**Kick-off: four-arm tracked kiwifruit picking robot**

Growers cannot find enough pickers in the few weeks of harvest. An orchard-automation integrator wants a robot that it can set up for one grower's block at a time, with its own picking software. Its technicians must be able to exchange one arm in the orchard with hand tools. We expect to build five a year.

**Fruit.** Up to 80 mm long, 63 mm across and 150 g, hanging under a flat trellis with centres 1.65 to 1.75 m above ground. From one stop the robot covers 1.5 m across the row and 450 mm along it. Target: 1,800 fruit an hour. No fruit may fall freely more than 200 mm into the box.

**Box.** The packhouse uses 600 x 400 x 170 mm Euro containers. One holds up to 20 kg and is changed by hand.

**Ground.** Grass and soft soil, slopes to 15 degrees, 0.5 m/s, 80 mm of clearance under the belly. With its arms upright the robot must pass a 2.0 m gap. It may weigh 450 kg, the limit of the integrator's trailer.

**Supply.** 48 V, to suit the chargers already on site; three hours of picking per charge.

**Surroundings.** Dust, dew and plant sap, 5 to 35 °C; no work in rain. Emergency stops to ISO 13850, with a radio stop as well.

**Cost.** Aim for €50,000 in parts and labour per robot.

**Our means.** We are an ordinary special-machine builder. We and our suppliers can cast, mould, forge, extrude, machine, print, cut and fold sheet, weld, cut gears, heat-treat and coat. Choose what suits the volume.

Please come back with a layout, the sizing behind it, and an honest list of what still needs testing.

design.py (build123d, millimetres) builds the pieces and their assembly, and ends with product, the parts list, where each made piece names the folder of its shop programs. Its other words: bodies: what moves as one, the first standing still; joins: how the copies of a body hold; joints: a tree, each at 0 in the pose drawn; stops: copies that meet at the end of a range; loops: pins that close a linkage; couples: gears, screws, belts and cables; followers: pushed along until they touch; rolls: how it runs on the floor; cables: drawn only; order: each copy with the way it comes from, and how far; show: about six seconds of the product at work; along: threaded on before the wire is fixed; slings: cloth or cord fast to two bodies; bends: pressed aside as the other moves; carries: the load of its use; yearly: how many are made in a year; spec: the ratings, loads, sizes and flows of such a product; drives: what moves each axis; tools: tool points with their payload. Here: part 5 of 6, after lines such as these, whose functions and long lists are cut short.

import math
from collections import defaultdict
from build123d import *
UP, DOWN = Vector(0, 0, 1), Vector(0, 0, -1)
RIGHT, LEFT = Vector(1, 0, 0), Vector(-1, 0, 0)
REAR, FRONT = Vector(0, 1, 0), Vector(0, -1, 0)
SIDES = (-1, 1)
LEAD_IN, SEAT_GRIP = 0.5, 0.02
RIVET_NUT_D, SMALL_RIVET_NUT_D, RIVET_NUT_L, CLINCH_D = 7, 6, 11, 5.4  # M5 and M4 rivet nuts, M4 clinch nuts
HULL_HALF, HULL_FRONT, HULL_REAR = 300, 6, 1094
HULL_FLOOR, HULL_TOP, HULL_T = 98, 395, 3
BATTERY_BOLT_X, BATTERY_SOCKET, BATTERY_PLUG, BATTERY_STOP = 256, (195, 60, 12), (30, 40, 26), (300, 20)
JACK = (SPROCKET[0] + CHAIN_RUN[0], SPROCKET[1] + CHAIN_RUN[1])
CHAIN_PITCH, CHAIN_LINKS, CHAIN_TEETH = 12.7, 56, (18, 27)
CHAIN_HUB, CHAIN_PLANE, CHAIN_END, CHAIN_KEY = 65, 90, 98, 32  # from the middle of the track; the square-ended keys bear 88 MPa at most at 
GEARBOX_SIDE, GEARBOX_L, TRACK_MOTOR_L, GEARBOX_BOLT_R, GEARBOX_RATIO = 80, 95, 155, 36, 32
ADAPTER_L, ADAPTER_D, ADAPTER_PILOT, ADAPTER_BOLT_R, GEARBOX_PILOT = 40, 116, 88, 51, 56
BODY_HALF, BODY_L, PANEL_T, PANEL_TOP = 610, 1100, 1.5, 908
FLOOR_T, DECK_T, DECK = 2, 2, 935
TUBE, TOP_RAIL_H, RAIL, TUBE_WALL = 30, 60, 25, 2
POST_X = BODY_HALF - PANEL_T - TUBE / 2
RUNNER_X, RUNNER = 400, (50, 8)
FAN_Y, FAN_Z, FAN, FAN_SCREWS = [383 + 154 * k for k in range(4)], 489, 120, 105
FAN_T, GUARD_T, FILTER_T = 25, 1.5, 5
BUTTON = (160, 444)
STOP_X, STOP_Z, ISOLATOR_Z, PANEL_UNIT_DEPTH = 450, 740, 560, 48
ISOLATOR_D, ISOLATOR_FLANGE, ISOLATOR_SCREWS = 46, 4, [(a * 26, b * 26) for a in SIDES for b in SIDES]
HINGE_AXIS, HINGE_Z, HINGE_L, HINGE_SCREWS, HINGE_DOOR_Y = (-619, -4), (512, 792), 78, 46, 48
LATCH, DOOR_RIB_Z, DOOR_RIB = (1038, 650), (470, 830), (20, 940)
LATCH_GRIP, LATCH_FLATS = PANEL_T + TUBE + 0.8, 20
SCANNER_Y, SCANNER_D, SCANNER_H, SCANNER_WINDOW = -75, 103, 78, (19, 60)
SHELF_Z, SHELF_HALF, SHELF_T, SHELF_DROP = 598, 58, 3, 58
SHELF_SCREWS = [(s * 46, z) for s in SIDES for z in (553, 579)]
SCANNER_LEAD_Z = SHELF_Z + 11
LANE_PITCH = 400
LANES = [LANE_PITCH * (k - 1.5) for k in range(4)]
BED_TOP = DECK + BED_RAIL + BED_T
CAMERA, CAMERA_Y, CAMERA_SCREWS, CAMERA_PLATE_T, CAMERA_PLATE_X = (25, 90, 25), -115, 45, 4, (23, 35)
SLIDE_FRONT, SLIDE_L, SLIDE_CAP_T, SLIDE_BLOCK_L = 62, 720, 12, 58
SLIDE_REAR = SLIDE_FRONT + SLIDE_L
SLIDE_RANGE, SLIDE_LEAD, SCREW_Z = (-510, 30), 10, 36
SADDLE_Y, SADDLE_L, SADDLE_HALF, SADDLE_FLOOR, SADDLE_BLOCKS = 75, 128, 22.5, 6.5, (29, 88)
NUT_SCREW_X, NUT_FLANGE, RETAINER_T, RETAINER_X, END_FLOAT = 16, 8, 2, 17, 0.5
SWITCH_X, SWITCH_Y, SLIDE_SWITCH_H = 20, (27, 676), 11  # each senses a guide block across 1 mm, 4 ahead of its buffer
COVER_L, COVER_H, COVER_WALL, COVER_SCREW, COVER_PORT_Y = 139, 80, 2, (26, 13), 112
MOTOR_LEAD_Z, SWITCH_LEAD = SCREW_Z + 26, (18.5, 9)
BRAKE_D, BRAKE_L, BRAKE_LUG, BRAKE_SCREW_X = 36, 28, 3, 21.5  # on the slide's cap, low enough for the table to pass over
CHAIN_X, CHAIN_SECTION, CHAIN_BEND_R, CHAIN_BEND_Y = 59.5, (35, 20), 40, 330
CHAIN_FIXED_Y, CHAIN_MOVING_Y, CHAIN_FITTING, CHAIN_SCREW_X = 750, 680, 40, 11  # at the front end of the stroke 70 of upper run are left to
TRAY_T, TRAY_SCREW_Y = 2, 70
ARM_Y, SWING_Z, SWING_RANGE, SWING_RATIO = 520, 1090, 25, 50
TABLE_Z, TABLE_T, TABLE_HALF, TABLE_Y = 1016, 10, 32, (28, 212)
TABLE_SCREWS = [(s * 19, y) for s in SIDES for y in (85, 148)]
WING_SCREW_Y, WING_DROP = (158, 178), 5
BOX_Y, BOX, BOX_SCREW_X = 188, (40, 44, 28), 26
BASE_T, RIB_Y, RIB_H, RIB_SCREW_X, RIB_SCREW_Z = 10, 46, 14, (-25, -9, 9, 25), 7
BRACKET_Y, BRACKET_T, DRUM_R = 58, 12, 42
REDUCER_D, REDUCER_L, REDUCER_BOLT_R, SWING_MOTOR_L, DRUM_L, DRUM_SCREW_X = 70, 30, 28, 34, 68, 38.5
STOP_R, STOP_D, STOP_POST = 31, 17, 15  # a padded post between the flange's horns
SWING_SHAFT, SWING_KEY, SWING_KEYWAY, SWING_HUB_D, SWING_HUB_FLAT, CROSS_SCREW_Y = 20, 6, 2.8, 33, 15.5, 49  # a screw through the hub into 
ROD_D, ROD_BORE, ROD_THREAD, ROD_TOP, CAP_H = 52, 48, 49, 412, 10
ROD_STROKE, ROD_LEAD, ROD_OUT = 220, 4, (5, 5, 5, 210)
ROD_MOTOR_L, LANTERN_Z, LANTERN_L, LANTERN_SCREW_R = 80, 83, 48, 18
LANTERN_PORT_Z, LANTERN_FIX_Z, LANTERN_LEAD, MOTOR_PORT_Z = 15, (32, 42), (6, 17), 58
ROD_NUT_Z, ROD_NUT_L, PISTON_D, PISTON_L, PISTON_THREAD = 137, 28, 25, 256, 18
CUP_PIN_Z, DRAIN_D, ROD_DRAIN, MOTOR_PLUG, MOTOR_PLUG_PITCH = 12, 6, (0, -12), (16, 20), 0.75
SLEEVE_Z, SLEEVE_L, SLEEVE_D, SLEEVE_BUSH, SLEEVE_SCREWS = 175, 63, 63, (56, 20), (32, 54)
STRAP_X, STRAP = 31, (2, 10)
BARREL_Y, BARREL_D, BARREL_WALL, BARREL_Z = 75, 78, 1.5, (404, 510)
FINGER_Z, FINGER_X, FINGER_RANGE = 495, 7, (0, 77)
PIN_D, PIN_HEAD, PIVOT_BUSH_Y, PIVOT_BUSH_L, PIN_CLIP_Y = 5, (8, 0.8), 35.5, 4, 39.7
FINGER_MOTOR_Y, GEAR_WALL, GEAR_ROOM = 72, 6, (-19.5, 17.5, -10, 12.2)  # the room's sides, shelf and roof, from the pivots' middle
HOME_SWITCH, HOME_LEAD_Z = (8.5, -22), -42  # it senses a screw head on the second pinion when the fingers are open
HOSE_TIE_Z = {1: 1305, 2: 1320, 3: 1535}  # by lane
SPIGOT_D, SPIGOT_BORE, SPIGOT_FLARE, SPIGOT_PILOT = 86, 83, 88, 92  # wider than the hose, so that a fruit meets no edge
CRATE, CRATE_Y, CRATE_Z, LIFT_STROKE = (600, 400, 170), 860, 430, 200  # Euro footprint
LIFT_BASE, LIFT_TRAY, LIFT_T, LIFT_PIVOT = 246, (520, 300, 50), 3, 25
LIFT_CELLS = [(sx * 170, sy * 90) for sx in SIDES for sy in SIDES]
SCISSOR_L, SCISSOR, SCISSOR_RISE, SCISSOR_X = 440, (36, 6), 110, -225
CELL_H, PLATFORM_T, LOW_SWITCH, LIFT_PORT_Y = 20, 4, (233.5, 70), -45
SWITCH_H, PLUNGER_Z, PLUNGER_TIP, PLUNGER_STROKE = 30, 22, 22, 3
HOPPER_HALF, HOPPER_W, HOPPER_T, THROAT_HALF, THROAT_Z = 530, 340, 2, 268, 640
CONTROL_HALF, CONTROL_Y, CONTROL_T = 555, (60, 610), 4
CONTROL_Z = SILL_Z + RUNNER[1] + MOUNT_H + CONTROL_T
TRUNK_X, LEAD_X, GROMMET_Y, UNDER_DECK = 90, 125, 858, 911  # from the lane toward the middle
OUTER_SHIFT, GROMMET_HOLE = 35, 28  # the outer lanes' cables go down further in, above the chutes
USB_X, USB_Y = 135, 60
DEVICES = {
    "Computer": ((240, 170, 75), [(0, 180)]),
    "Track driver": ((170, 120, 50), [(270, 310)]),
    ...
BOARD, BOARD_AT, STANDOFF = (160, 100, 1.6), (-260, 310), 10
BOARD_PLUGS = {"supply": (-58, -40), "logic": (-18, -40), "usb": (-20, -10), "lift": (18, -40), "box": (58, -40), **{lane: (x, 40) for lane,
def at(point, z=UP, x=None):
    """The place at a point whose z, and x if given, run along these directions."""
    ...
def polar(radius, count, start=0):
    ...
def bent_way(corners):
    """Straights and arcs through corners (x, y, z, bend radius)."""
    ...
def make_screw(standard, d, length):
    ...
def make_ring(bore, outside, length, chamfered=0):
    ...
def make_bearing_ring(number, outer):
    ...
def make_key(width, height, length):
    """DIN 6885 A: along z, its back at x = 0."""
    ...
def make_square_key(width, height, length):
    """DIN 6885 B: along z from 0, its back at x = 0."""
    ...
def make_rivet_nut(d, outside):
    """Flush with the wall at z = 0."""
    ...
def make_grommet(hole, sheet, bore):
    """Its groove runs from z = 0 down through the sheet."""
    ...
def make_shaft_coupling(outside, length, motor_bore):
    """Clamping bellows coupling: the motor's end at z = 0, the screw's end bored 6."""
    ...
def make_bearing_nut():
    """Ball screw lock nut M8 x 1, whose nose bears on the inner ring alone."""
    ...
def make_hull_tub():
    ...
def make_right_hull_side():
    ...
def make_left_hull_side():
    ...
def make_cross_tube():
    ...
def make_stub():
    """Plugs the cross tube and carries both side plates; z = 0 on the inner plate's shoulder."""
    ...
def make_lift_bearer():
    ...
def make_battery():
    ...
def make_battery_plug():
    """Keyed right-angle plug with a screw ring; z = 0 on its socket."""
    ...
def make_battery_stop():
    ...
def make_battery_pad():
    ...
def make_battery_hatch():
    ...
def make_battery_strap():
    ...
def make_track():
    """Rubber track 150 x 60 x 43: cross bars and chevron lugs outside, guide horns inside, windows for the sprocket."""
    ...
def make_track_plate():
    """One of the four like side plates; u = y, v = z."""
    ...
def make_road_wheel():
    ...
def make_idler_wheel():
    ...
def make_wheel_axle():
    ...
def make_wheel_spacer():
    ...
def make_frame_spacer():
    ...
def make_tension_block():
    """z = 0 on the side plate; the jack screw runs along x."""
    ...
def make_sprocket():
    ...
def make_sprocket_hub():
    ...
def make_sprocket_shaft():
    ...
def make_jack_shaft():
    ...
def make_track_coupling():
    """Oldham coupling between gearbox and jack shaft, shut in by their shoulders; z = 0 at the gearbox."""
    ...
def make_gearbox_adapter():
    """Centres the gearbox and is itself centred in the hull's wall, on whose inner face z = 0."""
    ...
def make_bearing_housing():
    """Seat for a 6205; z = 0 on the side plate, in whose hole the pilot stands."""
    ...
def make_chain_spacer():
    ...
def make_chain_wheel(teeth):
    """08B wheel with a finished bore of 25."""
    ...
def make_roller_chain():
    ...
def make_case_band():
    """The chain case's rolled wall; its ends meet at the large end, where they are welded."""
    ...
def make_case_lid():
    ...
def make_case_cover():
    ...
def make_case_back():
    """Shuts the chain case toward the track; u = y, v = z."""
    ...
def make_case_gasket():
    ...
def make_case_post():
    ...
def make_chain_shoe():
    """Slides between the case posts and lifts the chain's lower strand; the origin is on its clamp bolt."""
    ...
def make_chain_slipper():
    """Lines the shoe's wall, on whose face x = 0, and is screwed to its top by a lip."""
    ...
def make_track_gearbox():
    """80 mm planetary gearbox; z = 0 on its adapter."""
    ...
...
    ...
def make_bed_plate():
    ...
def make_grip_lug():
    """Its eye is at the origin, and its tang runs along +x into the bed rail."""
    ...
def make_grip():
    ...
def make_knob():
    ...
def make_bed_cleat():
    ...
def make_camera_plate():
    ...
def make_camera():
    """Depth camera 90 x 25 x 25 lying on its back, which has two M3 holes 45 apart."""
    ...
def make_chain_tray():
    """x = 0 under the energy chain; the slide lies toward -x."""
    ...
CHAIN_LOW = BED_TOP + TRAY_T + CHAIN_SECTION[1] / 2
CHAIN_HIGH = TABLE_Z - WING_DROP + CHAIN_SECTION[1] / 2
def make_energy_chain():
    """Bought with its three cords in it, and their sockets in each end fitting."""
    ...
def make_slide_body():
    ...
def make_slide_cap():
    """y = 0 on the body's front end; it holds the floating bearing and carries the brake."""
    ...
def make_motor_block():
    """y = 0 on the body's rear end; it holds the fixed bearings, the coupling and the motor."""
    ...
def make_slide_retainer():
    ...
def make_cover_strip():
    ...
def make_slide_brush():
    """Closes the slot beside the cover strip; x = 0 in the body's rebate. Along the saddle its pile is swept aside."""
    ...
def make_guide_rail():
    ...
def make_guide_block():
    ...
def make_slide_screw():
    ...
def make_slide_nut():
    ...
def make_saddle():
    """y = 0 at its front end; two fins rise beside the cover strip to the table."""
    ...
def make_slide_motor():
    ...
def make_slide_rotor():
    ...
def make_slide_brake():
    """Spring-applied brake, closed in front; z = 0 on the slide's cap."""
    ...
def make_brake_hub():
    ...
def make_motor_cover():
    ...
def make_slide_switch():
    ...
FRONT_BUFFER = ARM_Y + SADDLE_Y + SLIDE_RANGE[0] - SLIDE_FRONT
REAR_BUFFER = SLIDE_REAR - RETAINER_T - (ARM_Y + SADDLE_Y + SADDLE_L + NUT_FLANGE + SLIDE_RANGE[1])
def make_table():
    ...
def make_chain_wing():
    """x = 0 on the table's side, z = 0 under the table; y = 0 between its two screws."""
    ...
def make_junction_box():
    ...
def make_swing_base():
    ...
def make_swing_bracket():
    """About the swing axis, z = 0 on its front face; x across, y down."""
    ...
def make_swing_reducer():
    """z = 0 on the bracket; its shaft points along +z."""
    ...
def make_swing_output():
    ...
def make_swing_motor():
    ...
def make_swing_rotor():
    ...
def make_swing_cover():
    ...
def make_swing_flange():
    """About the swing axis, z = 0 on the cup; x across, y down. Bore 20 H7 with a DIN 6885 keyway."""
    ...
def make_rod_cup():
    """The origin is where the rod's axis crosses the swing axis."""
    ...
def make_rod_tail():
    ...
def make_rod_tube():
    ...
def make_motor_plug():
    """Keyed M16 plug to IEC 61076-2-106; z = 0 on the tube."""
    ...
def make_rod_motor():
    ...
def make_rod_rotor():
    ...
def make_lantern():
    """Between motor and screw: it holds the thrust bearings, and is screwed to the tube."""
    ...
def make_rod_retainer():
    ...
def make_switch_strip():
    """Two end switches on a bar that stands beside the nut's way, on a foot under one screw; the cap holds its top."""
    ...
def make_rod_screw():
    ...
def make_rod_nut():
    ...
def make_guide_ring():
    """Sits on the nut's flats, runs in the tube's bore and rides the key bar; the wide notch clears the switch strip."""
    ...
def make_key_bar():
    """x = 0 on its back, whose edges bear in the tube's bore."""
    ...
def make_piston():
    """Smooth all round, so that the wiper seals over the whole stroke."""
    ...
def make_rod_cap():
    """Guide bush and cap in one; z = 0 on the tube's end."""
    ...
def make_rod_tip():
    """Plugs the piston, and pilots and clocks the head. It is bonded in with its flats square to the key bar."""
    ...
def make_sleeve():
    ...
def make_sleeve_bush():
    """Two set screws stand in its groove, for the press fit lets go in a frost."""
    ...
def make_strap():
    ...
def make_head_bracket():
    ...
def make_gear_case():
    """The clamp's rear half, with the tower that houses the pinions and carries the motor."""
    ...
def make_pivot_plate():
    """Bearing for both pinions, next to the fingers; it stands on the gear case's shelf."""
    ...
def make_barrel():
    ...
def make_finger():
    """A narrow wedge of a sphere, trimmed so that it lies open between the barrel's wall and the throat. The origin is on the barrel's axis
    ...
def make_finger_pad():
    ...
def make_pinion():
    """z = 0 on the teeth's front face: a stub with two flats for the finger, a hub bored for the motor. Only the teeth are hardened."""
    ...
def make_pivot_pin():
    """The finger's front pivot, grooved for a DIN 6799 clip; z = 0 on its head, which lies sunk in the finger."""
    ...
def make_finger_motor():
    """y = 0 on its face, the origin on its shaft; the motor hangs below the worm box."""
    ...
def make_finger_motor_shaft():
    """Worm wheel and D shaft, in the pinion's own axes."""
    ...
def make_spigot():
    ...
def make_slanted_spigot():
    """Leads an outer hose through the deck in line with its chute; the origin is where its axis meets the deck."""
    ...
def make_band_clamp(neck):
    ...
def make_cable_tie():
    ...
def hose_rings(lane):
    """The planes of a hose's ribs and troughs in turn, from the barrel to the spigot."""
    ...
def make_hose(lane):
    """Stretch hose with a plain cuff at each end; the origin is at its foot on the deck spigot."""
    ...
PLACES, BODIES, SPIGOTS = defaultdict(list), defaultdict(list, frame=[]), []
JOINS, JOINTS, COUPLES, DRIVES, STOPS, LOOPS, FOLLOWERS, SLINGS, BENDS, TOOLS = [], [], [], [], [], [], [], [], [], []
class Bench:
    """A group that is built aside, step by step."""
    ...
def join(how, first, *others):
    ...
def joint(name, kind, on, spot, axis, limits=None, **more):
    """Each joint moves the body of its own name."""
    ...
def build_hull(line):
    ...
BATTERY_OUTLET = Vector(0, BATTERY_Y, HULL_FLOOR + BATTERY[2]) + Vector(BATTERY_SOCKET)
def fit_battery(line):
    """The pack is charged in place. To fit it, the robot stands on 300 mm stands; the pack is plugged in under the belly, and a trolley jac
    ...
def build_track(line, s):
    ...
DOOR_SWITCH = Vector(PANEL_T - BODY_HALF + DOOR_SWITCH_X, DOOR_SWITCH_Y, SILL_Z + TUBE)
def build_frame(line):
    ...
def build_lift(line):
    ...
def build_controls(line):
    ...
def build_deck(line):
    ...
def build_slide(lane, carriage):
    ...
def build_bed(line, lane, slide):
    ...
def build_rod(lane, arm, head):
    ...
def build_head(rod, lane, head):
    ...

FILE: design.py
def build_arm(line, lane):
    n, x, inward = lane + 1, LANES[lane], INWARD[lane]
    pivot, table = Vector(x, ARM_Y, SWING_Z), Vector(x, ARM_Y, TABLE_Z)
    carriage = joint(f"slide {n}", "slide", "frame", (x, ARM_Y + SADDLE_Y + SADDLE_L / 2, BED_TOP + 13), REAR, SLIDE_RANGE)
    arm = joint(f"swing {n}", "hinge", carriage, pivot + REAR * BRACKET_Y, REAR, (-SWING_RANGE, SWING_RANGE))
    turns = joint(f"swing rotor {n}", "hinge", carriage, pivot + REAR * 110, REAR)
    head = joint(f"rod {n}", "slide", arm, pivot + UP * ROD_TOP, UP, (-ROD_OUT[lane], ROD_STROKE - ROD_OUT[lane]))
    build_bed(line, lane, build_slide(lane, carriage))

    line.put("Table", at(table), UP, 60, carriage)
    line.put("Swing base", at(table + UP * TABLE_T), UP, 60, carriage)
    for screw, (u, _) in zip(line.fasten("Cap screw M4x30", [table + Vector(u, y, TABLE_T + BASE_T) for u, y in TABLE_SCREWS], UP, carriage), TABLE_SCREWS):
        BENDS.append([f"Slide brush-{2 * lane + 1 + (u > 0)}", screw])  # it stands in the saddle's cheek, which sweeps the bristles aside
    line.put("Junction box", at(table + Vector(0, BOX_Y, TABLE_T)), UP, 60, carriage)
    line.fasten("Button screw M4x8", [table + Vector(s * BOX_SCREW_X, BOX_Y, TABLE_T + 2) for s in SIDES], UP, carriage)
    lane_x = x + inward * CHAIN_X
    line.put("Chain tray", at((lane_x, 0, BED_TOP + TRAY_T * (inward < 0)), UP * inward, RIGHT * inward), UP, 150)
    line.fasten("Button screw M4x6", [(lane_x - inward * CHAIN_SCREW_X, TRAY_SCREW_Y, BED_TOP + TRAY_T)], UP)
    line.put("Chain wing", at(table + Vector(inward * TABLE_HALF, sum(WING_SCREW_Y) / 2, 0), UP, RIGHT * inward), RIGHT * inward, 30, carriage)
    line.fasten("Button screw M4x8", [table + Vector(inward * (TABLE_HALF + 2), y, TABLE_T / 2) for y in WING_SCREW_Y], RIGHT * inward, carriage)
    chain = line.put("Energy chain", at((lane_x, 0, 0)), in_place="threaded")  # laid on its tray and folded back onto the wing
    foot = 4 - CHAIN_SECTION[1] / 2
    line.fasten("Cap screw M4x10", [(lane_x - inward * CHAIN_SCREW_X, CHAIN_FIXED_Y, CHAIN_LOW + foot)], UP)
    line.put("Cap screw M4x12", [at((lane_x + s * CHAIN_SCREW_X, CHAIN_MOVING_Y, CHAIN_HIGH + foot)) for s in SIDES], UP, 60, carriage)
    line.put("Lock nut M4", [at((lane_x + s * CHAIN_SCREW_X, CHAIN_MOVING_Y, TABLE_Z - WING_DROP - 2), DOWN) for s in SIDES], [DOWN * 8, RIGHT * inward * 90], body=carriage)
    SLINGS.append([chain, "frame", carriage])

    drum, face = Bench(f"swing drive {n}", carriage), pivot + REAR * BRACKET_Y
    back = face + REAR * BRACKET_T
    drum.put("Swing bracket", at(face, REAR))
    _, output, stator, rotor = drum.unit([("Swing reducer", at(back, FRONT), carriage), ("Swing output", at(back, FRONT), arm),
                                          ("Swing motor", at(back + REAR * REDUCER_L, FRONT), carriage), ("Swing rotor", at(back + REAR * REDUCER_L, FRONT), turns)], REAR)
    drum.fasten("Button screw M5x20", [face + Vector(u, 0, v) for u, v in polar(REDUCER_BOLT_R, 4, 45)], FRONT)
    drum.put("Swing cover", at(back, REAR), REAR, 80)
    drum.fasten("Tapping screw 2.9x22", [face + RIGHT * s * DRUM_SCREW_X for s in SIDES], FRONT)
    post = face + UP * STOP_R
    drum.put("Stop spacer", at(post, FRONT), FRONT)
    join("glue", *drum.fasten("Cap screw M8x25", [post + FRONT * STOP_POST], FRONT), drum.put("Stop pad", at(post + FRONT * STOP_POST, FRONT), FRONT))
    line.take(drum, [REAR * 4, UP * 120])
    line.fasten("Cap screw M5x16", [table + Vector(u, RIB_Y + 5, TABLE_T + BASE_T + RIB_SCREW_Z) for u in RIB_SCREW_X], FRONT, carriage)
    COUPLES.append({"follows": turns, "drive": arm, "ratio": SWING_RATIO, "between": [rotor, output], "unit": True})
    # 0.32 N m, 50:1, 75% efficient
    DRIVES.append({"joint": arm, "by": [stator, rotor], "rated": 12, "peak": 30, "speed": 90, "brake": True})

    rod = build_rod(lane, arm, head)
    build_head(rod, lane, head)
    line.take(rod, [FRONT * 30, UP * 800])
    line.put("Cap screw M5x16", at(pivot + Vector(-SWING_HUB_FLAT, CROSS_SCREW_Y, 0), LEFT), LEFT, 100, arm)


def fit_hose(line, lane):
    head = f"rod {lane + 1}"
    hose = line.put(f"Hose {lane + 1}", at(HOSE_FEET[lane]), body=head, in_place="threaded")  # pushed on at each end; only its upper cuff goes with the head
    lower = line.put("Wide band clamp", at(HOSE_FEET[lane], HOSE_AXES[lane], REAR), in_place="opened")
    upper = line.put("Band clamp", at((LANES[lane], ARM_Y + BARREL_Y, SWING_Z + ROD_OUT[lane] + BARREL_Z[0] + 2.5), UP, REAR), body=head, in_place="opened")
    join("clamp", lower, hose, SPIGOTS[lane])
    join("clamp", hose, upper, f"Barrel-{lane + 1}")
    SLINGS.append([hose, "frame", head])
    if lane in HOSE_TIE_Z:
        rib = min(hose_rings(lane)[1::2], key=lambda plane: abs(plane.origin.Z - HOSE_TIE_Z[lane]))
        join("tie", line.put("Cable tie", Location(rib), body=head, in_place="tied"), hose)


def fit_panel_unit(bench, piece, spot, way):
    bench.put(piece, at(spot, way), way, 70)
    bench.put("Panel nut", at(Vector(spot) - way * PANEL_T, -way), -way, 60)

def build_skin(line):
    front = Bench("front")
    panel = front.put("Front panel", at((0, PANEL_T, 0), FRONT))
    join("snap", panel, front.put("Panel grommet", at((0, 0, SCANNER_LEAD_Z), FRONT), FRONT, 15))
    for s in SIDES:
        fit_panel_unit(front, "Stop button", (s * STOP_X, 0, STOP_Z), FRONT)
    shelf = Bench("scanner")
    join("weld", shelf.put("Scanner shelf", at((0, 0, SHELF_Z))), shelf.put("Shelf gusset", at((-SHELF_T / 2, -SHELF_T, SHELF_Z - SHELF_T), RIGHT, FRONT), DOWN))
    shelf.unit([("Scanner", at((0, SCANNER_Y, SHELF_Z)), "frame"), ("Scanner window", at((0, SCANNER_Y, SHELF_Z + SCANNER_WINDOW[0])), "frame")], UP)
    shelf.fasten("Button screw M6x12", [(0, SCANNER_Y, SHELF_Z - SHELF_T)], DOWN)
    front.take(shelf, FRONT)
    front.fasten("Button screw M5x12", [(x, -SHELF_T, z) for x, z in SHELF_SCREWS], FRONT)
    front.fasten("Lock nut M5", [(x, PANEL_T, z) for x, z in SHELF_SCREWS], REAR)
    line.take(front, FRONT, 200)
    line.fasten("Button screw M5x12", [(x, 0, z) for x, z in END_SCREWS], FRONT)

    side = Bench("side")
    side.put("Side panel", at((BODY_HALF - PANEL_T, 0, 0), RIGHT))
    side.put("Fan guard", [at((BODY_HALF - PANEL_T, y, FAN_Z), LEFT) for y in FAN_Y], LEFT)
    side.put("Fan filter", [at((BODY_HALF - PANEL_T - GUARD_T, y, FAN_Z), LEFT) for y in FAN_Y], LEFT)
    side.put("Fan", [at((BODY_HALF - PANEL_T - GUARD_T - FILTER_T, y, FAN_Z), LEFT) for y in FAN_Y], LEFT)
    side.put("Fan guard", [at((BODY_HALF - PANEL_T - GUARD_T - FILTER_T - FAN_T, y, FAN_Z), LEFT) for y in FAN_Y], LEFT)
    corners = [Vector(BODY_HALF, y + u, FAN_Z + v) for y in FAN_Y for u, v in FAN_CORNERS]
    side.fasten("Button screw M4x40", corners, RIGHT)
    side.fasten("Lock nut M4", [p + LEFT * (PANEL_T + 2 * GUARD_T + FILTER_T + FAN_T) for p in corners], LEFT)
    fit_panel_unit(side, "Power button", (BODY_HALF, *BUTTON), RIGHT)
    line.take(side, RIGHT, 130)
    line.fasten("Button screw M5x12", [(BODY_HALF, y, z) for y, z in SIDE_SCREWS], RIGHT)

    crate = line.put("Fruit box", at((0, CRATE_Y, CRATE_Z)), [UP * 3.5, LEFT * 1000], body="platform")
    join("rests", crate, "Platform-1")
    TOOLS.append({"on": crate, "at": (0, CRATE_Y, CRATE_Z + CRATE[2] / 2), "payload_kg": 20})

    catch = Vector(-BODY_HALF, *LATCH)
    leaf = joint("door", "hinge", "frame", (*HINGE_AXIS, HINGE_Z[0]), UP, (0, 100), after={"latch": 90})
    latch = joint("latch", "hinge", leaf, catch, RIGHT, (0, 90), holds_by=["Latch body-1", "Latch spindle-1"])
    door = Bench("door", leaf)
    sheet = door.put("Door", at((-BODY_HALF, 0, 0), RIGHT))
    join("weld", sheet, *door.put("Door rib", [at((PANEL_T + DOOR_RIB[0] / 2 - BODY_HALF, BODY_L / 2, z), UP, REAR) for z in DOOR_RIB_Z], RIGHT))
    door.unit([("Latch body", at(catch, LEFT), leaf), ("Latch spindle", at(catch, LEFT), latch)], LEFT)
    door.put("Panel nut", at(catch + RIGHT * PANEL_T, RIGHT), RIGHT)
    for z in HINGE_Z:
        door.unit([("Hinge leaf", at((*HINGE_AXIS, z)), "frame"), ("Hinge door leaf", at((*HINGE_AXIS, z)), leaf)], LEFT)
    door.fasten("Button screw M5x12", [(-BODY_HALF - 2, HINGE_DOOR_Y, z) for z in HINGE_SCREW_Z], LEFT)
    door.fasten("Lock nut M5", [(PANEL_T - BODY_HALF, HINGE_DOOR_Y, z) for z in HINGE_SCREW_Z], RIGHT)
    line.take(door, LEFT, 200)
    line.fasten("Button screw M5x16", [(-POST_X, -2, z) for z in HINGE_SCREW_Z], FRONT)
    line.put("Latch cam", at(catch + RIGHT * LATCH_GRIP, RIGHT), RIGHT, 20, latch)
    line.fasten("Button screw M5x10", [catch + RIGHT * (LATCH_GRIP + 4)], RIGHT, latch)

    rear = Bench("rear")
    rear.put("Rear panel", at((0, BODY_L, 0), FRONT))
    for piece, x, z in (("Stop button", -STOP_X, STOP_Z), ("Stop button", STOP_X, STOP_Z), ("Charge socket", -STOP_X, ISOLATOR_Z)):
        fit_panel_unit(rear, piece, (x, BODY_L, z), REAR)
    rear.put("Isolator", at((STOP_X, BODY_L, ISOLATOR_Z), REAR), REAR, 70)
    rear.fasten("Button screw M5x12", [(STOP_X + u, BODY_L + ISOLATOR_FLANGE, ISOLATOR_Z + v) for u, v in ISOLATOR_SCREWS], REAR)
    rear.fasten("Lock nut M5", [(STOP_X + u, BODY_L - PANEL_T, ISOLATOR_Z + v) for u, v in ISOLATOR_SCREWS], FRONT)
    line.take(rear, REAR)
    line.fasten("Button screw M5x12", [(x, BODY_L, z) for x, z in END_SCREWS], REAR)


LINE = Bench("robot")
build_hull(LINE)
for hand in SIDES:
    build_track(LINE, hand)
build_frame(LINE)
build_lift(LINE)
build_controls(LINE)
build_deck(LINE)
for number in range(len(LANES)):
    build_arm(LINE, number)
for number in range(len(LANES)):
    fit_hose(LINE, number)
build_skin(LINE)
fit_battery(LINE)


# ---------------------------------------------------------------- cables

CABLES = []
SHEATH, LIVE, SIGNAL, COIL_BLUE = "black rubber", "red rubber", "grey rubber", "#b4c8ec plastic"
LOOM_Z, RISER_Y = 575, CONTROL_Y[1] + 20  # the looms' height over the controls, and where cables rise out of the hull
CORDS = ((6, SHEATH, -5.7), (5, SIGNAL, 0), (6, SHEATH, 5.7))  # the cords of swing, fingers and rod, side by side in each energy chain
COIL_R, COIL_TURNS = 26, (8, 8, 7, 9)
# Each coiled lead's lower and upper end, from the middle of its lane
COILS = [((50, 765, 1078), (66, 685, 1170)), ((128, 740, 1095), (81, 680, 1193)), ((60, 775, 1110), (72, 685, 1181)), ((52, 645, 1168), (67, 588, 1385))]


def tied(d, *corners, body="frame"):
    """A run that is tied to one body, with bends of 3.3 diameters' radius."""
    edges = bent_way([(*corner, 3.3 * d) for corner in corners])  # its ties and plugs are left out, and its cores are one sheath
    return [[body, tuple(edge @ t), tuple(edge % t)] for edge, t in [(edges[0], 0), *[(edge, 1) for edge in edges]]]


def coiled(body, start, end, turns):
    """A coil between two points on its axis, by quarter turns."""
    frame, rise = Plane(at(start, (end - start).normalized())), (end - start) / (4 * turns)
    spokes = [frame.x_dir, frame.y_dir, -frame.x_dir, -frame.y_dir]
    return [[body, tuple(start + rise * k + spokes[k % 4] * COIL_R), tuple((spokes[(k + 1) % 4] * (COIL_R * math.pi / 2) + rise).normalized())] for k in range(4 * turns + 1)]


def cable(d, finish, *runs):
    CABLES.append({"d": d, "finish": finish, "through": [point for run in runs for point in run]})


def lead(d, finish, *corners, body="frame"):
    cable(d, finish, tied(d, *corners, body=body))


def socket(name, end, across=0, number=0, along=0):
    """A place on a unit's front (-1) or rear (1) row of sockets."""
    (_, depth, height), spots = DEVICES[name]
    return Vector(*spots[number], CONTROL_Z + height + SOCKET_H) + Vector(across, end * (depth / 2 - 12) + along, 0)


def plug(name):
    return Vector(*BOARD_AT, CONTROL_Z + STANDOFF + BOARD[2]) + Vector(*BOARD_PLUGS[name])


def over(spot, z):
    return Vector(spot.X, spot.Y, z)


def patch(d, finish, a, b, level=0, z=None):
    """From socket to socket, on a level of the loom or at the height z."""
    z = z or LOOM_Z + 12 * level
    lead(d, finish, a, over(a, z), over(b, z), b)


def from_hull(d, finish, corners, end, level):
    """Along the hull, up behind the control tray, and down onto a socket."""
    last, z = Vector(corners[-1]), LOOM_Z + 12 * level
    lead(d, finish, *corners, (last.X, RISER_Y, last.Z), (last.X, RISER_Y, z), over(end, z), end)


def wire_supply():
    # both battery leads lie in a loop on the pack, long enough for it to stand on the ground under the raised robot
    minus, plus = (BATTERY_OUTLET + Vector(1 - BATTERY_PLUG[1] / 2, s * 6, BATTERY_PLUG[2] / 2) for s in SIDES)
    loops = [[p, (-150, p.Y, p.Z), (-150, p.Y + s * 66, p.Z), (x, p.Y + s * 66, p.Z)] for p, s, x in ((minus, -1, 250), (plus, 1, 220))]
    studs = [Vector(STOP_X + s * 12, BODY_L - PANEL_UNIT_DEPTH, ISOLATOR_Z) for s in SIDES]
    from_hull(9, SHEATH, loops[0], socket("Fuse block", 1, 84), 3)
    riser = Vector(loops[1][-1][0], RISER_Y, plus.Z)
    lead(9, LIVE, *loops[1], riser, over(riser, ISOLATOR_Z), (studs[0].X, RISER_Y, ISOLATOR_Z), studs[0])
    feed = socket("Fuse block", 1, 98)
    lead(9, LIVE, studs[1], (studs[1].X, feed.Y + 20, ISOLATOR_Z), over(feed, ISOLATOR_Z), feed)
    patch(9, LIVE, socket("Fuse block", -1, 98), socket("Contactor", 1, -12), -3)
    patch(9, LIVE, socket("Contactor", -1, 14, along=4), socket("Contactor", 1, 14, 1, -4), -1)
    patch(9, LIVE, socket("Contactor", -1, -12, 1), socket("Fuse block", -1, 84), 0)
    for end, across, level in ((1, -14, -2), (-1, 0, -3)):
        patch(4, LIVE, socket("Contactor", end, across, 1), socket("Precharge unit", end, 12), level)
    patch(4, SIGNAL, socket("Safety relay", 1, -14, along=-7), socket("Precharge unit", -1, -12), 1)
    patch(11, SHEATH, socket("Fuse block", -1, 68), socket("Track driver", -1, -65), -3)
    patch(7, SHEATH, socket("Fuse block", -1, -80), socket("Converter 24 V", -1, 65), -4)
    patch(5, SHEATH, socket("Fuse block", -1, -95), socket("Converter 12 V", 1, 25), 5)
    inlet, charge = Vector(-STOP_X, BODY_L - 22, ISOLATOR_Z + 9.5), socket("Fuse block", 1, -98)
    lead(8, SHEATH, inlet, over(inlet, 710), (inlet.X, RISER_Y, 710), over(charge, 710), charge)
    button, enable = Vector(BODY_HALF - 36, *BUTTON), socket("Converter 24 V", -1, 45)
    lead(3, SIGNAL, button, button + LEFT * 12, over(button + LEFT * 12, 530), (button.X - 12, 72, 530), (enable.X, 72, 530), over(enable, 530), enable)
    for across, end, level in ((-40, socket("Weighing amplifier", -1, -20), -4), (20, socket("Computer", 1, -105), -3), (40, socket("Safety relay", -1, -12, along=-5), 1), (60, socket("Radio receiver", 1, -30), -1)):
        patch(5, SHEATH, socket("Converter 24 V", 1, across), end, level)
    patch(4, SHEATH, socket("Converter 24 V", 1, -20), plug("logic"), -5)
    patch(4, SHEATH, socket("Converter 24 V", -1, 25), socket("Track driver", -1), 13)
    for across, end, level in ((-12, plug("supply"), 10), (0, socket("Lift driver", -1, -20), 3)):
        patch(5, SHEATH, socket("Safety relay", -1, across, along=5), end, level)
    fans = [Vector(BODY_HALF - PANEL_T - 18, y, FAN_Z + FAN / 2) for y in FAN_Y]
    patch(3, SHEATH, socket("Converter 24 V", 1), fans[0] + FRONT * 30, 2)
    for a, b in zip(fans, fans[1:]):
        patch(3, SHEATH, a + REAR * 30, b + FRONT * 30, -1)


def wire_controls():
    for s in SIDES:
        stop, end = Vector(s * STOP_X, BODY_L - PANEL_UNIT_DEPTH, STOP_Z), socket("Safety relay", 1, s * 5)
        lead(5, "yellow rubber", stop, (stop.X, RISER_Y, STOP_Z), over(end, STOP_Z), end)
        stop, end, z = Vector(s * STOP_X, PANEL_UNIT_DEPTH, STOP_Z), socket("Safety relay", -1, s * 4, along=-5), 660 + s * 20
        lead(5, "yellow rubber", stop, (stop.X, 76, STOP_Z), (stop.X, 76, z), over(end, z), end)
    for number in range(2):
        patch(3, SIGNAL, socket("Safety relay", 1, 28 * number - 14), socket("Contactor", -1, 28 * number - 14, number), 0)
    patch(3, "yellow rubber", socket("Safety relay", 1, along=7), socket("Track driver", -1, 76), 16)
    patch(4, SIGNAL, socket("Radio receiver", 1, 30), socket("Safety relay", -1, 12, along=5), 11)
    patch(4, "yellow rubber", DOOR_SWITCH + Vector(12, 0, SWITCH_H), socket("Safety relay", -1, 12, along=-5), 12)
    for across, end, level in ((-85, plug("usb"), -2), (-70, socket("Weighing amplifier", -1, 20), 0), (-55, socket("Scanner interface", 1), 0), (85, socket("Track driver", -1, 65), -1), (105, socket("Radio receiver", 1), -3)):
        patch(4, SIGNAL, socket("Computer", 1, across), end, level)
    patch(4, SIGNAL, plug("lift"), socket("Lift driver", -1, 20), 4)
    scanner, end = Vector(0, SCANNER_Y + SCANNER_D / 2 + 6, SCANNER_LEAD_Z), socket("Scanner interface", -1)
    patch(4, SHEATH, socket("Converter 12 V", 1, -25), socket("Scanner interface", -1, -25), -5)
    lead(6, SHEATH, scanner, (0, 45, scanner.Z), (end.X, 45, scanner.Z), over(end, scanner.Z), end)
    for s in SIDES:
        middle = s * (HULL_HALF - HULL_T - ADAPTER_L - GEARBOX_L - 105)
        for d, finish, offset, level in ((10, "orange rubber", -9, 5), (6, SIGNAL, 9, 6)):
            from_hull(d, finish, [(middle + offset, JACK[0] - GEARBOX_SIDE / 2 - 14, JACK[1])], socket("Track driver", 1, s * 45 + offset), level)


def wire_lift():
    port, floor = CRATE_Y + LIFT_PORT_Y, LIFT_BASE + LIFT_T
    ram, switch = Vector(SCISSOR_X + 147, port + 3, LIFT_BASE + LIFT_PIVOT), Vector(LOW_SWITCH[0] + 7, CRATE_Y + LOW_SWITCH[1] - 15, floor + 6)
    from_hull(6, SHEATH, [ram, (-3, ram.Y, ram.Z), (-3, ram.Y, 200)], socket("Lift driver", 1, -22), 0)
    from_hull(3, SIGNAL, [switch, (switch.X, port - 3, switch.Z), (4, port - 3, switch.Z), (4, port - 3, 200)], socket("Lift driver", 1), -2)
    end = socket("Lift driver", 1, 22)
    lead(3, SIGNAL, HIGH_SWITCH + FRONT * SWITCH_H, HIGH_SWITCH + FRONT * 60, over(end, HIGH_SWITCH.Z), end)
    level, edge = LIFT_BASE + 2 * LIFT_PIVOT + SCISSOR_RISE + 9, CRATE_Y - LIFT_TRAY[1] / 2 - 20
    sensors = [(Vector(x, CRATE_Y + y, level) + LEFT * 18, 14 + 6 * (y > 0), socket("Weighing amplifier", 1, 14 * k - 21)) for k, (x, y) in enumerate(LIFT_CELLS)]
    for k, (start, aside, end) in enumerate((*sensors, (Vector(-6, CRATE_Y, level), 30, plug("box")))):
        x, z = start.X - aside, LOOM_Z + 6 * k
        hanging = tied(3, start, (x, start.Y, level), (x, edge, level), (x, edge, level - 30), body="platform")
        cable(3, SIGNAL, hanging, tied(8, (x, edge, 230), (x, edge, 190), (x, RISER_Y, 190), (x, RISER_Y, z), over(end, z), end))


def wire_lane(lane):
    x, i, first = LANES[lane], INWARD[lane], 3 * lane
    order = sorted(range(first, first + 3), key=lambda k: abs(socket("Servo drive", -1, number=k).X))
    patch(6, SHEATH, socket("Fuse block", 1, x / 10), socket("Servo drive", -1, 0, order[0], -5), 1 if abs(x) > LANE_PITCH else -2)
    patch(4, "violet rubber", socket("Computer", 1, x / 20), socket("Servo drive", -1, -9 * i, order[2], 5), 7)
    patch(4, SHEATH, socket("Converter 24 V", -1, 15 * lane - 60), socket("Servo drive", -1, 9 * i, order[0], -5), 14)
    patch(3, "yellow rubber", socket("Safety relay", 1, 8 * lane - 8, along=-7), socket("Servo drive", -1, -9 * i, order[0], -5), 15)
    for a, b, along in zip(order, order[1:], (5, -5)):
        patch(6, SHEATH, socket("Servo drive", -1, 0, a, along), socket("Servo drive", -1, 0, b, along), -3)
    for k, s in zip((1, 2), SIDES):
        patch(5, SIGNAL, socket("Servo drive", 1, 0, first + k), socket("Terminal block", -1, s * 5, lane, 5), k - 2)
    patch(4, SIGNAL, plug(lane), socket("Terminal block", -1, 0, lane, -5), 8)

    chain, (trunk, drop) = x + i * CHAIN_X, DROP_X[lane]
    rear, clear = CHAIN_FIXED_Y + CHAIN_FITTING / 2, CRATE_Y - HOPPER_W / 2 - 30
    for d, finish, u in CORDS:
        end = socket("Terminal block", 1, u, lane)
        lead(d, finish, (chain + u, rear, CHAIN_LOW), (chain + u, rear + 18, CHAIN_LOW), (trunk + u, GROMMET_Y, CHAIN_LOW), (trunk + u, GROMMET_Y, UNDER_DECK), (trunk + u, clear, UNDER_DECK), over(end, UNDER_DECK), end)
    port, high, low, channel = SLIDE_REAR + COVER_PORT_Y, BED_TOP + MOTOR_LEAD_Z, BED_TOP + SWITCH_LEAD[1], x + SWITCH_LEAD[0]
    lead(3, SIGNAL, (channel, SLIDE_FRONT + SWITCH_Y[0] + 12, low), (channel, SLIDE_FRONT + SWITCH_Y[1] - 12, low))
    for d, finish, z, aside, start in ((6, SHEATH, low + 6, 3, [(x + i * 9, port, high), (x + i * 30, port, high), (x + i * 30, port, low + 6)]),
                                       (3, SIGNAL, low, -4, [(channel, SLIDE_FRONT + SWITCH_Y[1] + 12, low), (channel, port, low)])):
        end, down = socket("Servo drive", 1, i * aside, first), drop + i * aside
        lead(d, finish, *start, (drop - i * 40, port, z), (down, GROMMET_Y, z), (down, GROMMET_Y, UNDER_DECK), (down, clear, UNDER_DECK), over(end, UNDER_DECK), end)
    # the brake's lead lies on the bed, on the side away from the energy chain, and passes under the slide motor
    brake, end = Vector(x - i * BRAKE_D / 2, SLIDE_FRONT - SLIDE_CAP_T - 18, BED_TOP + SCREW_Z), socket("Servo drive", 1, 0, first, 7)
    edge, rest, behind, under = x - i * 50, BED_TOP + 4, GROMMET_Y + 6, UNDER_DECK - 6
    lead(3, SHEATH, brake, (edge, brake.Y, brake.Z), (edge, brake.Y, rest), (edge, port, rest), (drop - i * 40, port, rest), (drop, behind, rest), (drop, behind, under), (drop, clear, under), over(end, under), end)

    eye, hole, end = Vector(x, CAMERA_Y - CAMERA[1] / 2 - 6, DECK + CAMERA_PLATE_T + 6.5), x + i * USB_X, socket("Computer", -1, x / 8)
    lead(4, "orange rubber" if lane == 1 else SHEATH, eye, eye + FRONT * 16, (x + i * 60, eye.Y - 16, eye.Z), (hole, CAMERA_Y, DECK + 24), (hole, USB_Y, DECK + 24), (hole, USB_Y, 760), over(end, 760), end)


def wire_arm(lane):
    x, i = LANES[lane], INWARD[lane]
    carriage, arm, head = (f"{body} {lane + 1}" for body in ("slide", "swing", "rod"))
    box, pivot = Vector(x, ARM_Y + BOX_Y, TABLE_Z + TABLE_T + BOX[2]), Vector(x, ARM_Y, SWING_Z)
    chain, back = Vector(x + i * CHAIN_X, CHAIN_MOVING_Y + CHAIN_FITTING / 2, CHAIN_HIGH), box + Vector(-10 * i, BOX[1] / 2, -7)
    for d, finish, u in CORDS:
        start, end, reach = chain + RIGHT * u, back + LEFT * u, 27 + i * u
        lead(d, finish, start, start + REAR * 8, (start.X, end.Y + reach, end.Z), end + REAR * reach, end, body=carriage)
    lead(6, SHEATH, box + REAR * 12, over(box + REAR * 12, SWING_Z), pivot + REAR * (BRACKET_Y + BRACKET_T + REDUCER_L + SWING_MOTOR_L), body=carriage)

    def looped(d, across, height):
        foot = box + Vector(across, -10, 0)
        return [*tied(d, foot, foot + UP * 30, body=carriage), [carriage, tuple(foot + Vector(30, -45, height)), tuple(FRONT)]]

    motor, (u, v) = pivot + Vector(0, ROD_D / 2 + MOTOR_PLUG[1], MOTOR_PORT_Z), LANTERN_LEAD
    cable(5, "white rubber", looped(5, -10, 150), tied(5, motor + REAR * 12, motor, body=arm))
    port, strip = pivot + UP * (LANTERN_Z + LANTERN_PORT_Z), pivot + Vector(u, v, LANTERN_Z + LANTERN_L + 16)
    cable(2, SHEATH, looped(2, 10, 175), tied(2, port + Vector(2, 55, 0), port + Vector(2, 28, 0), port + Vector(u, v, 0), strip + DOWN * 8, strip + Vector(4, -1.5, 0), body=arm))

    moved, foot = pivot + UP * ROD_OUT[lane], box + Vector(12, 4, 0)
    lower, upper = (Vector(end) + RIGHT * x for end in COILS[lane])
    strap, motor = moved + Vector(STRAP_X + 4, 10, 0), moved + Vector(-FINGER_X, BARREL_Y + FINGER_MOTOR_Y + 12.6, FINGER_Z - 60)
    beside = moved + Vector(BARREL_D / 2 + 3.5, BARREL_Y, BARREL_Z[0] + 18)
    behind = beside + REAR * 24
    can = over(motor, beside.Z)
    home = moved + Vector(HOME_SWITCH[0], BARREL_Y + FINGER_MOTOR_Y - GEAR_WALL - 5, FINGER_Z + HOME_SWITCH[1] - 12)
    knee, tail = (over(p, moved.Z + FINGER_Z + HOME_LEAD_Z) for p in (home, motor))
    lead(2, SIGNAL, home, knee, tail + (knee - tail).normalized() * 12.2, body=head)
    cable(5, SHEATH if lane == 3 else COIL_BLUE, tied(5, foot, foot + UP * 6, body=carriage), coiled(carriage, lower, upper, COIL_TURNS[lane]),
          tied(5, strap + UP * (SLEEVE_Z + 20), over(strap, beside.Z), beside, behind, can + (behind - can).normalized() * 12.2, body=head))


wire_supply()
wire_controls()
wire_lift()
for number in range(len(LANES)):
    wire_lane(number)
    wire_arm(number)


def copies(piece, shape):
    return [place * shape for place in PLACES[piece]]


if __name__ == "__main__":
    assembly = Compound(children=[
        *copies("Hull tub", make_hull_tub()),  # Hull tub
        *copies("Left hull side", make_left_hull_side()),  # Left hull side
        *copies("Right hull side", make_right_hull_side()),  # Right hull side
        *copies("Cross tube", make_cross_tube()),  # Cross tube
        *copies("Stub", make_stub()),  # Stub
        *copies("Lift bearer", make_lift_bearer()),  # Lift bearer
        *copies("Gearbox adapter", make_gearbox_adapter()),  # Gearbox adapter
        *copies("Track plate", make_track_plate()),  # Track plate
        *copies("Bearing housing", make_bearing_housing()),  # Bearing housing
        *copies("Tension block", make_tension_block()),  # Tension block
        *copies("Road wheel", make_road_wheel()),  # Road wheel
        *copies("Wheel axle", make_wheel_axle()),  # Wheel axle
        *copies("Wheel spacer", make_wheel_spacer()),  # Wheel spacer
        *copies("Idler wheel", make_idler_wheel()),  # Idler wheel
        *copies("Sprocket shaft", make_sprocket_shaft()),  # Sprocket shaft
        *copies("Sprocket hub", make_sprocket_hub()),  # Sprocket hub
        *copies("Sprocket", make_sprocket()),  # Sprocket
        *copies("Frame spacer", make_frame_spacer()),  # Frame spacer
        *copies("Jack shaft", make_jack_shaft()),  # Jack shaft
        *copies("Case post", make_case_post()),  # Case post
        *copies("Chain spacer", make_chain_spacer()),  # Chain spacer
        *copies("Case band", make_case_band()),  # Case band
        *copies("Case lid", make_case_lid()),  # Case lid
        *copies("Case cover", make_case_cover()),  # Case cover
        *copies("Case back", make_case_back()),  # Case back
        *copies("Case gasket", make_case_gasket()),  # Case gasket
        *copies("Chain shoe", make_chain_shoe()),  # Chain shoe
        *copies("Chain slipper", make_chain_slipper()),  # Chain slipper
        *copies("Hinge post", make_hinge_post()),  # Hinge post
        *copies("Long tube", make_long_tube()),  # Long tube
        *copies("Door sill", make_door_sill()),  # Door sill
        *copies("Post", make_post()),  # Post
        *copies("Side sill", make_side_sill()),  # Side sill
        *copies("Runner", make_runner()),  # Runner
        *copies("Long top rail", make_long_top_rail()),  # Long top rail
        *copies("Side top rail", make_side_top_rail()),  # Side top rail
        *copies("Deck bearer", make_deck_bearer()),  # Deck bearer
        *copies("Stringer", make_stringer()),  # Stringer
        *copies("Camera rail", make_camera_rail()),  # Camera rail
        *copies("Outrigger", make_outrigger()),  # Outrigger
        *copies("Side rail", make_side_rail()),  # Side rail
        *copies("Floor", make_floor()),  # Floor
        *copies("Lift base", make_lift_base()),  # Lift base
        *copies("Inner tie", make_inner_tie()),  # Inner tie
        *copies("Scissor arm", make_scissor_arm()),  # Scissor arm
        *copies("Outer tie", make_outer_tie()),  # Outer tie
        *copies("Ram spacer", make_ram_spacer()),  # Ram spacer
        *copies("Long ram spacer", make_long_ram_spacer()),  # Long ram spacer
        *copies("Lift top", make_lift_top()),  # Lift top
        *copies("Lift axle", make_lift_axle()),  # Lift axle
        *copies("Long roller", make_long_roller()),  # Long roller
        *copies("Short roller", make_short_roller()),  # Short roller
        *copies("Platform", make_platform()),  # Platform
        *copies("Box rail", make_box_rail()),  # Box rail
        *copies("Control tray", make_control_tray()),  # Control tray
        *copies("Control screen", make_control_screen()),  # Control screen
        *copies("IO board", make_io_board()),  # IO board
        *copies("Hopper wall", make_hopper_wall()),  # Hopper wall
        *copies("Chute", make_chute()),  # Chute
        *copies("Baffle", make_baffle()),  # Baffle
        *copies("Chute pad", make_chute_pad()),  # Chute pad
        *copies("Baffle pad", make_baffle_pad()),  # Baffle pad
        *copies("Deck", make_deck()),  # Deck
        *copies("Spigot", make_spigot()),  # Spigot
        *copies("Slanted spigot", make_slanted_spigot()),  # Slanted spigot
        *copies("Slide body", make_slide_body()),  # Slide body
        *copies("Saddle", make_saddle()),  # Saddle
        *copies("Motor block", make_motor_block()),  # Motor block
        *copies("Slide retainer", make_slide_retainer()),  # Slide retainer
        *copies("Slide cap", make_slide_cap()),  # Slide cap
        *copies("Cover strip", make_cover_strip()),  # Cover strip
        *copies("Motor cover", make_motor_cover()),  # Motor cover
        *copies("Bed plate", make_bed_plate()),  # Bed plate
        *copies("Grip", make_grip()),  # Grip
        *copies("Bed rail", make_bed_rail()),  # Bed rail
        *copies("Grip lug", make_grip_lug()),  # Grip lug
        *copies("Bed cleat", make_bed_cleat()),  # Bed cleat
        *copies("Camera plate", make_camera_plate()),  # Camera plate
        *copies("Table", make_table()),  # Table
        *copies("Swing base", make_swing_base()),  # Swing base
        *copies("Chain tray", make_chain_tray()),  # Chain tray
        *copies("Chain wing", make_chain_wing()),  # Chain wing
        *copies("Swing bracket", make_swing_bracket()),  # Swing bracket
        *copies("Swing cover", make_swing_cover()),  # Swing cover
        *copies("Lantern", make_lantern()),  # Lantern
        *copies("Rod retainer", make_rod_retainer()),  # Rod retainer
        *copies("Piston", make_piston()),  # Piston
        *copies("Guide ring", make_guide_ring()),  # Guide ring
        *copies("Key bar", make_key_bar()),  # Key bar
        *copies("Rod cap", make_rod_cap()),  # Rod cap
        *copies("Rod tube", make_rod_tube()),  # Rod tube
        *copies("Rod tail", make_rod_tail()),  # Rod tail
        *copies("Rod cup", make_rod_cup()),  # Rod cup
        *copies("Swing flange", make_swing_flange()),  # Swing flange
        *copies("Sleeve", make_sleeve()),  # Sleeve
        *copies("Sleeve bush", make_sleeve_bush()),  # Sleeve bush
        *copies("Rod tip", make_rod_tip()),  # Rod tip
        *copies("Head bracket", make_head_bracket()),  # Head bracket
        *copies("Strap", make_strap()),  # Strap
        *copies("Barrel", make_barrel()),  # Barrel
        *copies("Finger", make_finger()),  # Finger
        *copies("Finger pad", make_finger_pad()),  # Finger pad
        *copies("Pinion", make_pinion()),  # Pinion
        *copies("Pivot pin", make_pivot_pin()),  # Pivot pin
        *copies("Pivot plate", make_pivot_plate()),  # Pivot plate
        *copies("Gear case", make_gear_case()),  # Gear case
        *copies("Front panel", make_front_panel()),  # Front panel
        *copies("Scanner shelf", make_scanner_shelf()),  # Scanner shelf
        *copies("Shelf gusset", make_shelf_gusset()),  # Shelf gusset
        *copies("Side panel", make_side_panel()),  # Side panel
        *copies("Door", make_door()),  # Door
        *copies("Door rib", make_door_rib()),  # Door rib
        *copies("Latch cam", make_latch_cam()),  # Latch cam
        *copies("Rear panel", make_rear_panel()),  # Rear panel
        *copies("Battery hatch", make_battery_hatch()),  # Battery hatch
        *copies("Battery strap", make_battery_strap()),  # Battery strap
        *copies("Battery stop", make_battery_stop()),  # Battery stop
        *copies("Battery pad", make_battery_pad()),  # Battery pad
        *copies("Rivet nut", make_rivet_nut(5, RIVET_NUT_D)),  # Rivet nut
        *copies("Track gearbox", make_track_gearbox()),  # Track gearbox
        *copies("Track gearbox output", make_track_gearbox_output()),  # Track gearbox output
        *copies("Track motor", make_track_motor()),  # Track motor
        *copies("Track rotor", make_track_rotor()),  # Track rotor
        *copies("Track coupling", make_track_coupling()),  # Track coupling
        *copies("Key 8x7x56", make_key(8, 7, 56)),  # Key 8x7x56
        *copies("Track", make_track()),  # Track
        *copies("Wide washer M12", make_ring(13, 37, 3)),  # Wide washer M12
        *copies("Key 8x7x32", make_square_key(8, 7, CHAIN_KEY)),  # Key 8x7x32
        *copies("Small chain wheel", make_chain_wheel(CHAIN_TEETH[0])),  # Small chain wheel
        *copies("Wide washer M10", make_ring(10.5, 30, 2.5)),  # Wide washer M10
        *copies("Large chain wheel", make_chain_wheel(CHAIN_TEETH[1])),  # Large chain wheel
        *copies("Roller chain", make_roller_chain()),  # Roller chain
        *copies("Tube plug", make_tube_plug()),  # Tube plug
        *copies("Small rivet nut", make_rivet_nut(4, SMALL_RIVET_NUT_D)),  # Small rivet nut
        *copies("Limit switch", make_limit_switch()),  # Limit switch
        *copies("Switch plunger", make_switch_plunger()),  # Switch plunger
        *copies("Lift grommet", make_grommet(24, LIFT_T, 16)),  # Lift grommet
        *copies("Ram case", make_ram_case()),  # Ram case
        *copies("Ram rod", make_ram_rod()),  # Ram rod
        *copies("Scissor bush", make_scissor_bush()),  # Scissor bush
        *copies("Load cell", make_load_cell()),  # Load cell
        *copies("Proximity switch", make_proximity_switch()),  # Proximity switch
        *copies("Rail spacer", make_ring(5.3, 15, TUBE - RUNNER[1])),  # Rail spacer
        *copies("Rubber mount", make_rubber_mount()),  # Rubber mount
        *copies("Computer", make_device("Computer", 14)),  # Computer
        *copies("Track driver", make_device("Track driver", 10)),  # Track driver
        *copies("Converter 24 V", make_device("Converter 24 V", 10)),  # Converter 24 V
        *copies("Converter 12 V", make_device("Converter 12 V", 6)),  # Converter 12 V
        *copies("Contactor", make_device("Contactor")),  # Contactor
        *copies("Safety relay", make_device("Safety relay")),  # Safety relay
        *copies("Radio receiver", make_device("Radio receiver")),  # Radio receiver
        *copies("Fuse block", make_device("Fuse block")),  # Fuse block
        *copies("Weighing amplifier", make_device("Weighing amplifier")),  # Weighing amplifier
        *copies("Lift driver", make_device("Lift driver")),  # Lift driver
        *copies("Precharge unit", make_device("Precharge unit")),  # Precharge unit
        *copies("Scanner interface", make_device("Scanner interface")),  # Scanner interface
        *copies("Servo drive", make_device("Servo drive")),  # Servo drive
        *copies("Terminal block", make_device("Terminal block")),  # Terminal block
        *copies("Standoff", make_standoff()),  # Standoff
        *copies("Deck grommet", make_grommet(GROMMET_HOLE, DECK_T, 18)),  # Deck grommet
        *copies("Camera grommet", make_grommet(24, DECK_T, 4)),  # Camera grommet

        *copies("Guide rail", make_guide_rail()),  # Guide rail
        *copies("Guide block", make_guide_block()),  # Guide block
        *copies("Slide switch", make_slide_switch()),  # Slide switch
        *copies("Slide brush", make_slide_brush()),  # Slide brush
        *copies("Slide screw", make_slide_screw()),  # Slide screw
        *copies("Slide nut", make_slide_nut()),  # Slide nut
        *copies("Rear buffer", make_ring(14, 24, REAR_BUFFER)),  # Rear buffer
        *copies("Bearing nut", make_bearing_nut()),  # Bearing nut
        *copies("Slide coupling", make_shaft_coupling(19, 24, 8)),  # Slide coupling
        *copies("Slide motor", make_slide_motor()),  # Slide motor
        *copies("Slide rotor", make_slide_rotor()),  # Slide rotor
        *copies("Slide brake", make_slide_brake()),  # Slide brake
        *copies("Brake hub", make_brake_hub()),  # Brake hub
        *copies("Front buffer", make_ring(14, 24, FRONT_BUFFER)),  # Front buffer
        *copies("Knob", make_knob()),  # Knob
        *copies("Camera", make_camera()),  # Camera
        *copies("Junction box", make_junction_box()),  # Junction box
        *copies("Energy chain", make_energy_chain()),  # Energy chain
        *copies("Swing reducer", make_swing_reducer()),  # Swing reducer
        *copies("Swing output", make_swing_output()),  # Swing output
        *copies("Swing motor", make_swing_motor()),  # Swing motor
        *copies("Swing rotor", make_swing_rotor()),  # Swing rotor
        *copies("Stop spacer", make_ring(8.4, 13, STOP_POST)),  # Stop spacer
        *copies("Stop pad", make_ring(13.1, STOP_D, 8)),  # Stop pad
        *copies("Rod buffer", make_ring(14, 24, ROD_NUT_Z - LANTERN_Z - LANTERN_L - RETAINER_T)),  # Rod buffer
        *copies("Rod screw", make_rod_screw()),  # Rod screw
        *copies("Rod nut", make_rod_nut()),  # Rod nut
        *copies("Rod coupling", make_shaft_coupling(16, 20, 5)),  # Rod coupling
        *copies("Rod motor", make_rod_motor()),  # Rod motor
        *copies("Rod rotor", make_rod_rotor()),  # Rod rotor
        *copies("Motor plug", make_motor_plug()),  # Motor plug
        *copies("Switch strip", make_switch_strip()),  # Switch strip
        *copies("Wiper", make_ring(PISTON_D, 33, 5)),  # Wiper
        *copies("Pivot bush", make_ring(PIN_D + 0.06, PIN_D + 2 + 2 * SEAT_GRIP, PIVOT_BUSH_L)),  # Pivot bush
        *copies("Finger motor", make_finger_motor()),  # Finger motor
        *copies("Finger motor shaft", make_finger_motor_shaft()),  # Finger motor shaft
        *copies("Home switch", make_slide_switch()),  # Home switch
        *copies("Hose 1", make_hose(0)),  # Hose 1
        *copies("Band clamp", make_band_clamp(BARREL_D)),  # Band clamp
        *copies("Wide band clamp", make_band_clamp(SPIGOT_D)),  # Wide band clamp
        *copies("Cable tie", make_cable_tie()),  # Cable tie
        *copies("Hose 2", make_hose(1)),  # Hose 2
        *copies("Hose 3", make_hose(2)),  # Hose 3
        *copies("Hose 4", make_hose(3)),  # Hose 4
        *copies("Panel grommet", make_grommet(12, PANEL_T, 6)),  # Panel grommet
        *copies("Scanner", make_scanner()),  # Scanner
        *copies("Scanner window", make_scanner_window()),  # Scanner window
        *copies("Fan guard", make_fan_guard()),  # Fan guard
        *copies("Fan filter", make_fan_filter()),  # Fan filter
        *copies("Fan", make_fan()),  # Fan
        *copies("Power button", make_power_button()),  # Power button
        *copies("Panel nut", make_panel_nut()),  # Panel nut
        *copies("Fruit box", make_crate()),  # Fruit box
        *copies("Latch body", make_latch_body()),  # Latch body
        *copies("Latch spindle", make_latch_spindle()),  # Latch spindle
        *copies("Hinge leaf", make_hinge_leaf()),  # Hinge leaf
        *copies("Hinge door leaf", make_hinge_door_leaf()),  # Hinge door leaf
        *copies("Stop button", make_stop_button()),  # Stop button
        *copies("Charge socket", make_charge_socket()),  # Charge socket
        *copies("Isolator", make_isolator()),  # Isolator
        *copies("Battery", make_battery()),  # Battery
        *copies("Battery plug", make_battery_plug()),  # Battery plug
        *copies("Bearing 608 inner ring", make_bearing_ring("608", False)),  # Bearing 608 inner ring
        *copies("Bearing 608 outer ring", make_bearing_ring("608", True)),  # Bearing 608 outer ring
        *copies("Bearing 688 inner ring", make_bearing_ring("688", False)),  # Bearing 688 inner ring
        *copies("Bearing 688 outer ring", make_bearing_ring("688", True)),  # Bearing 688 outer ring
        *copies("Bearing 6004 inner ring", make_bearing_ring("6004", False)),  # Bearing 6004 inner ring
        *copies("Bearing 6004 outer ring", make_bearing_ring("6004", True)),  # Bearing 6004 outer ring
        *copies("Bearing 6205 inner ring", make_bearing_ring("6205", False)),  # Bearing 6205 inner ring
        *copies("Bearing 6205 outer ring", make_bearing_ring("6205", True)),  # Bearing 6205 outer ring
        *copies("Button screw M3x6", make_screw("ISO7380", 3, 6)),  # Button screw M3x6
        *copies("Button screw M3x8", make_screw("ISO7380", 3, 8)),  # Button screw M3x8
        *copies("Button screw M3x10", make_screw("ISO7380", 3, 10)),  # Button screw M3x10
        *copies("Button screw M4x6", make_screw("ISO7380", 4, 6)),  # Button screw M4x6
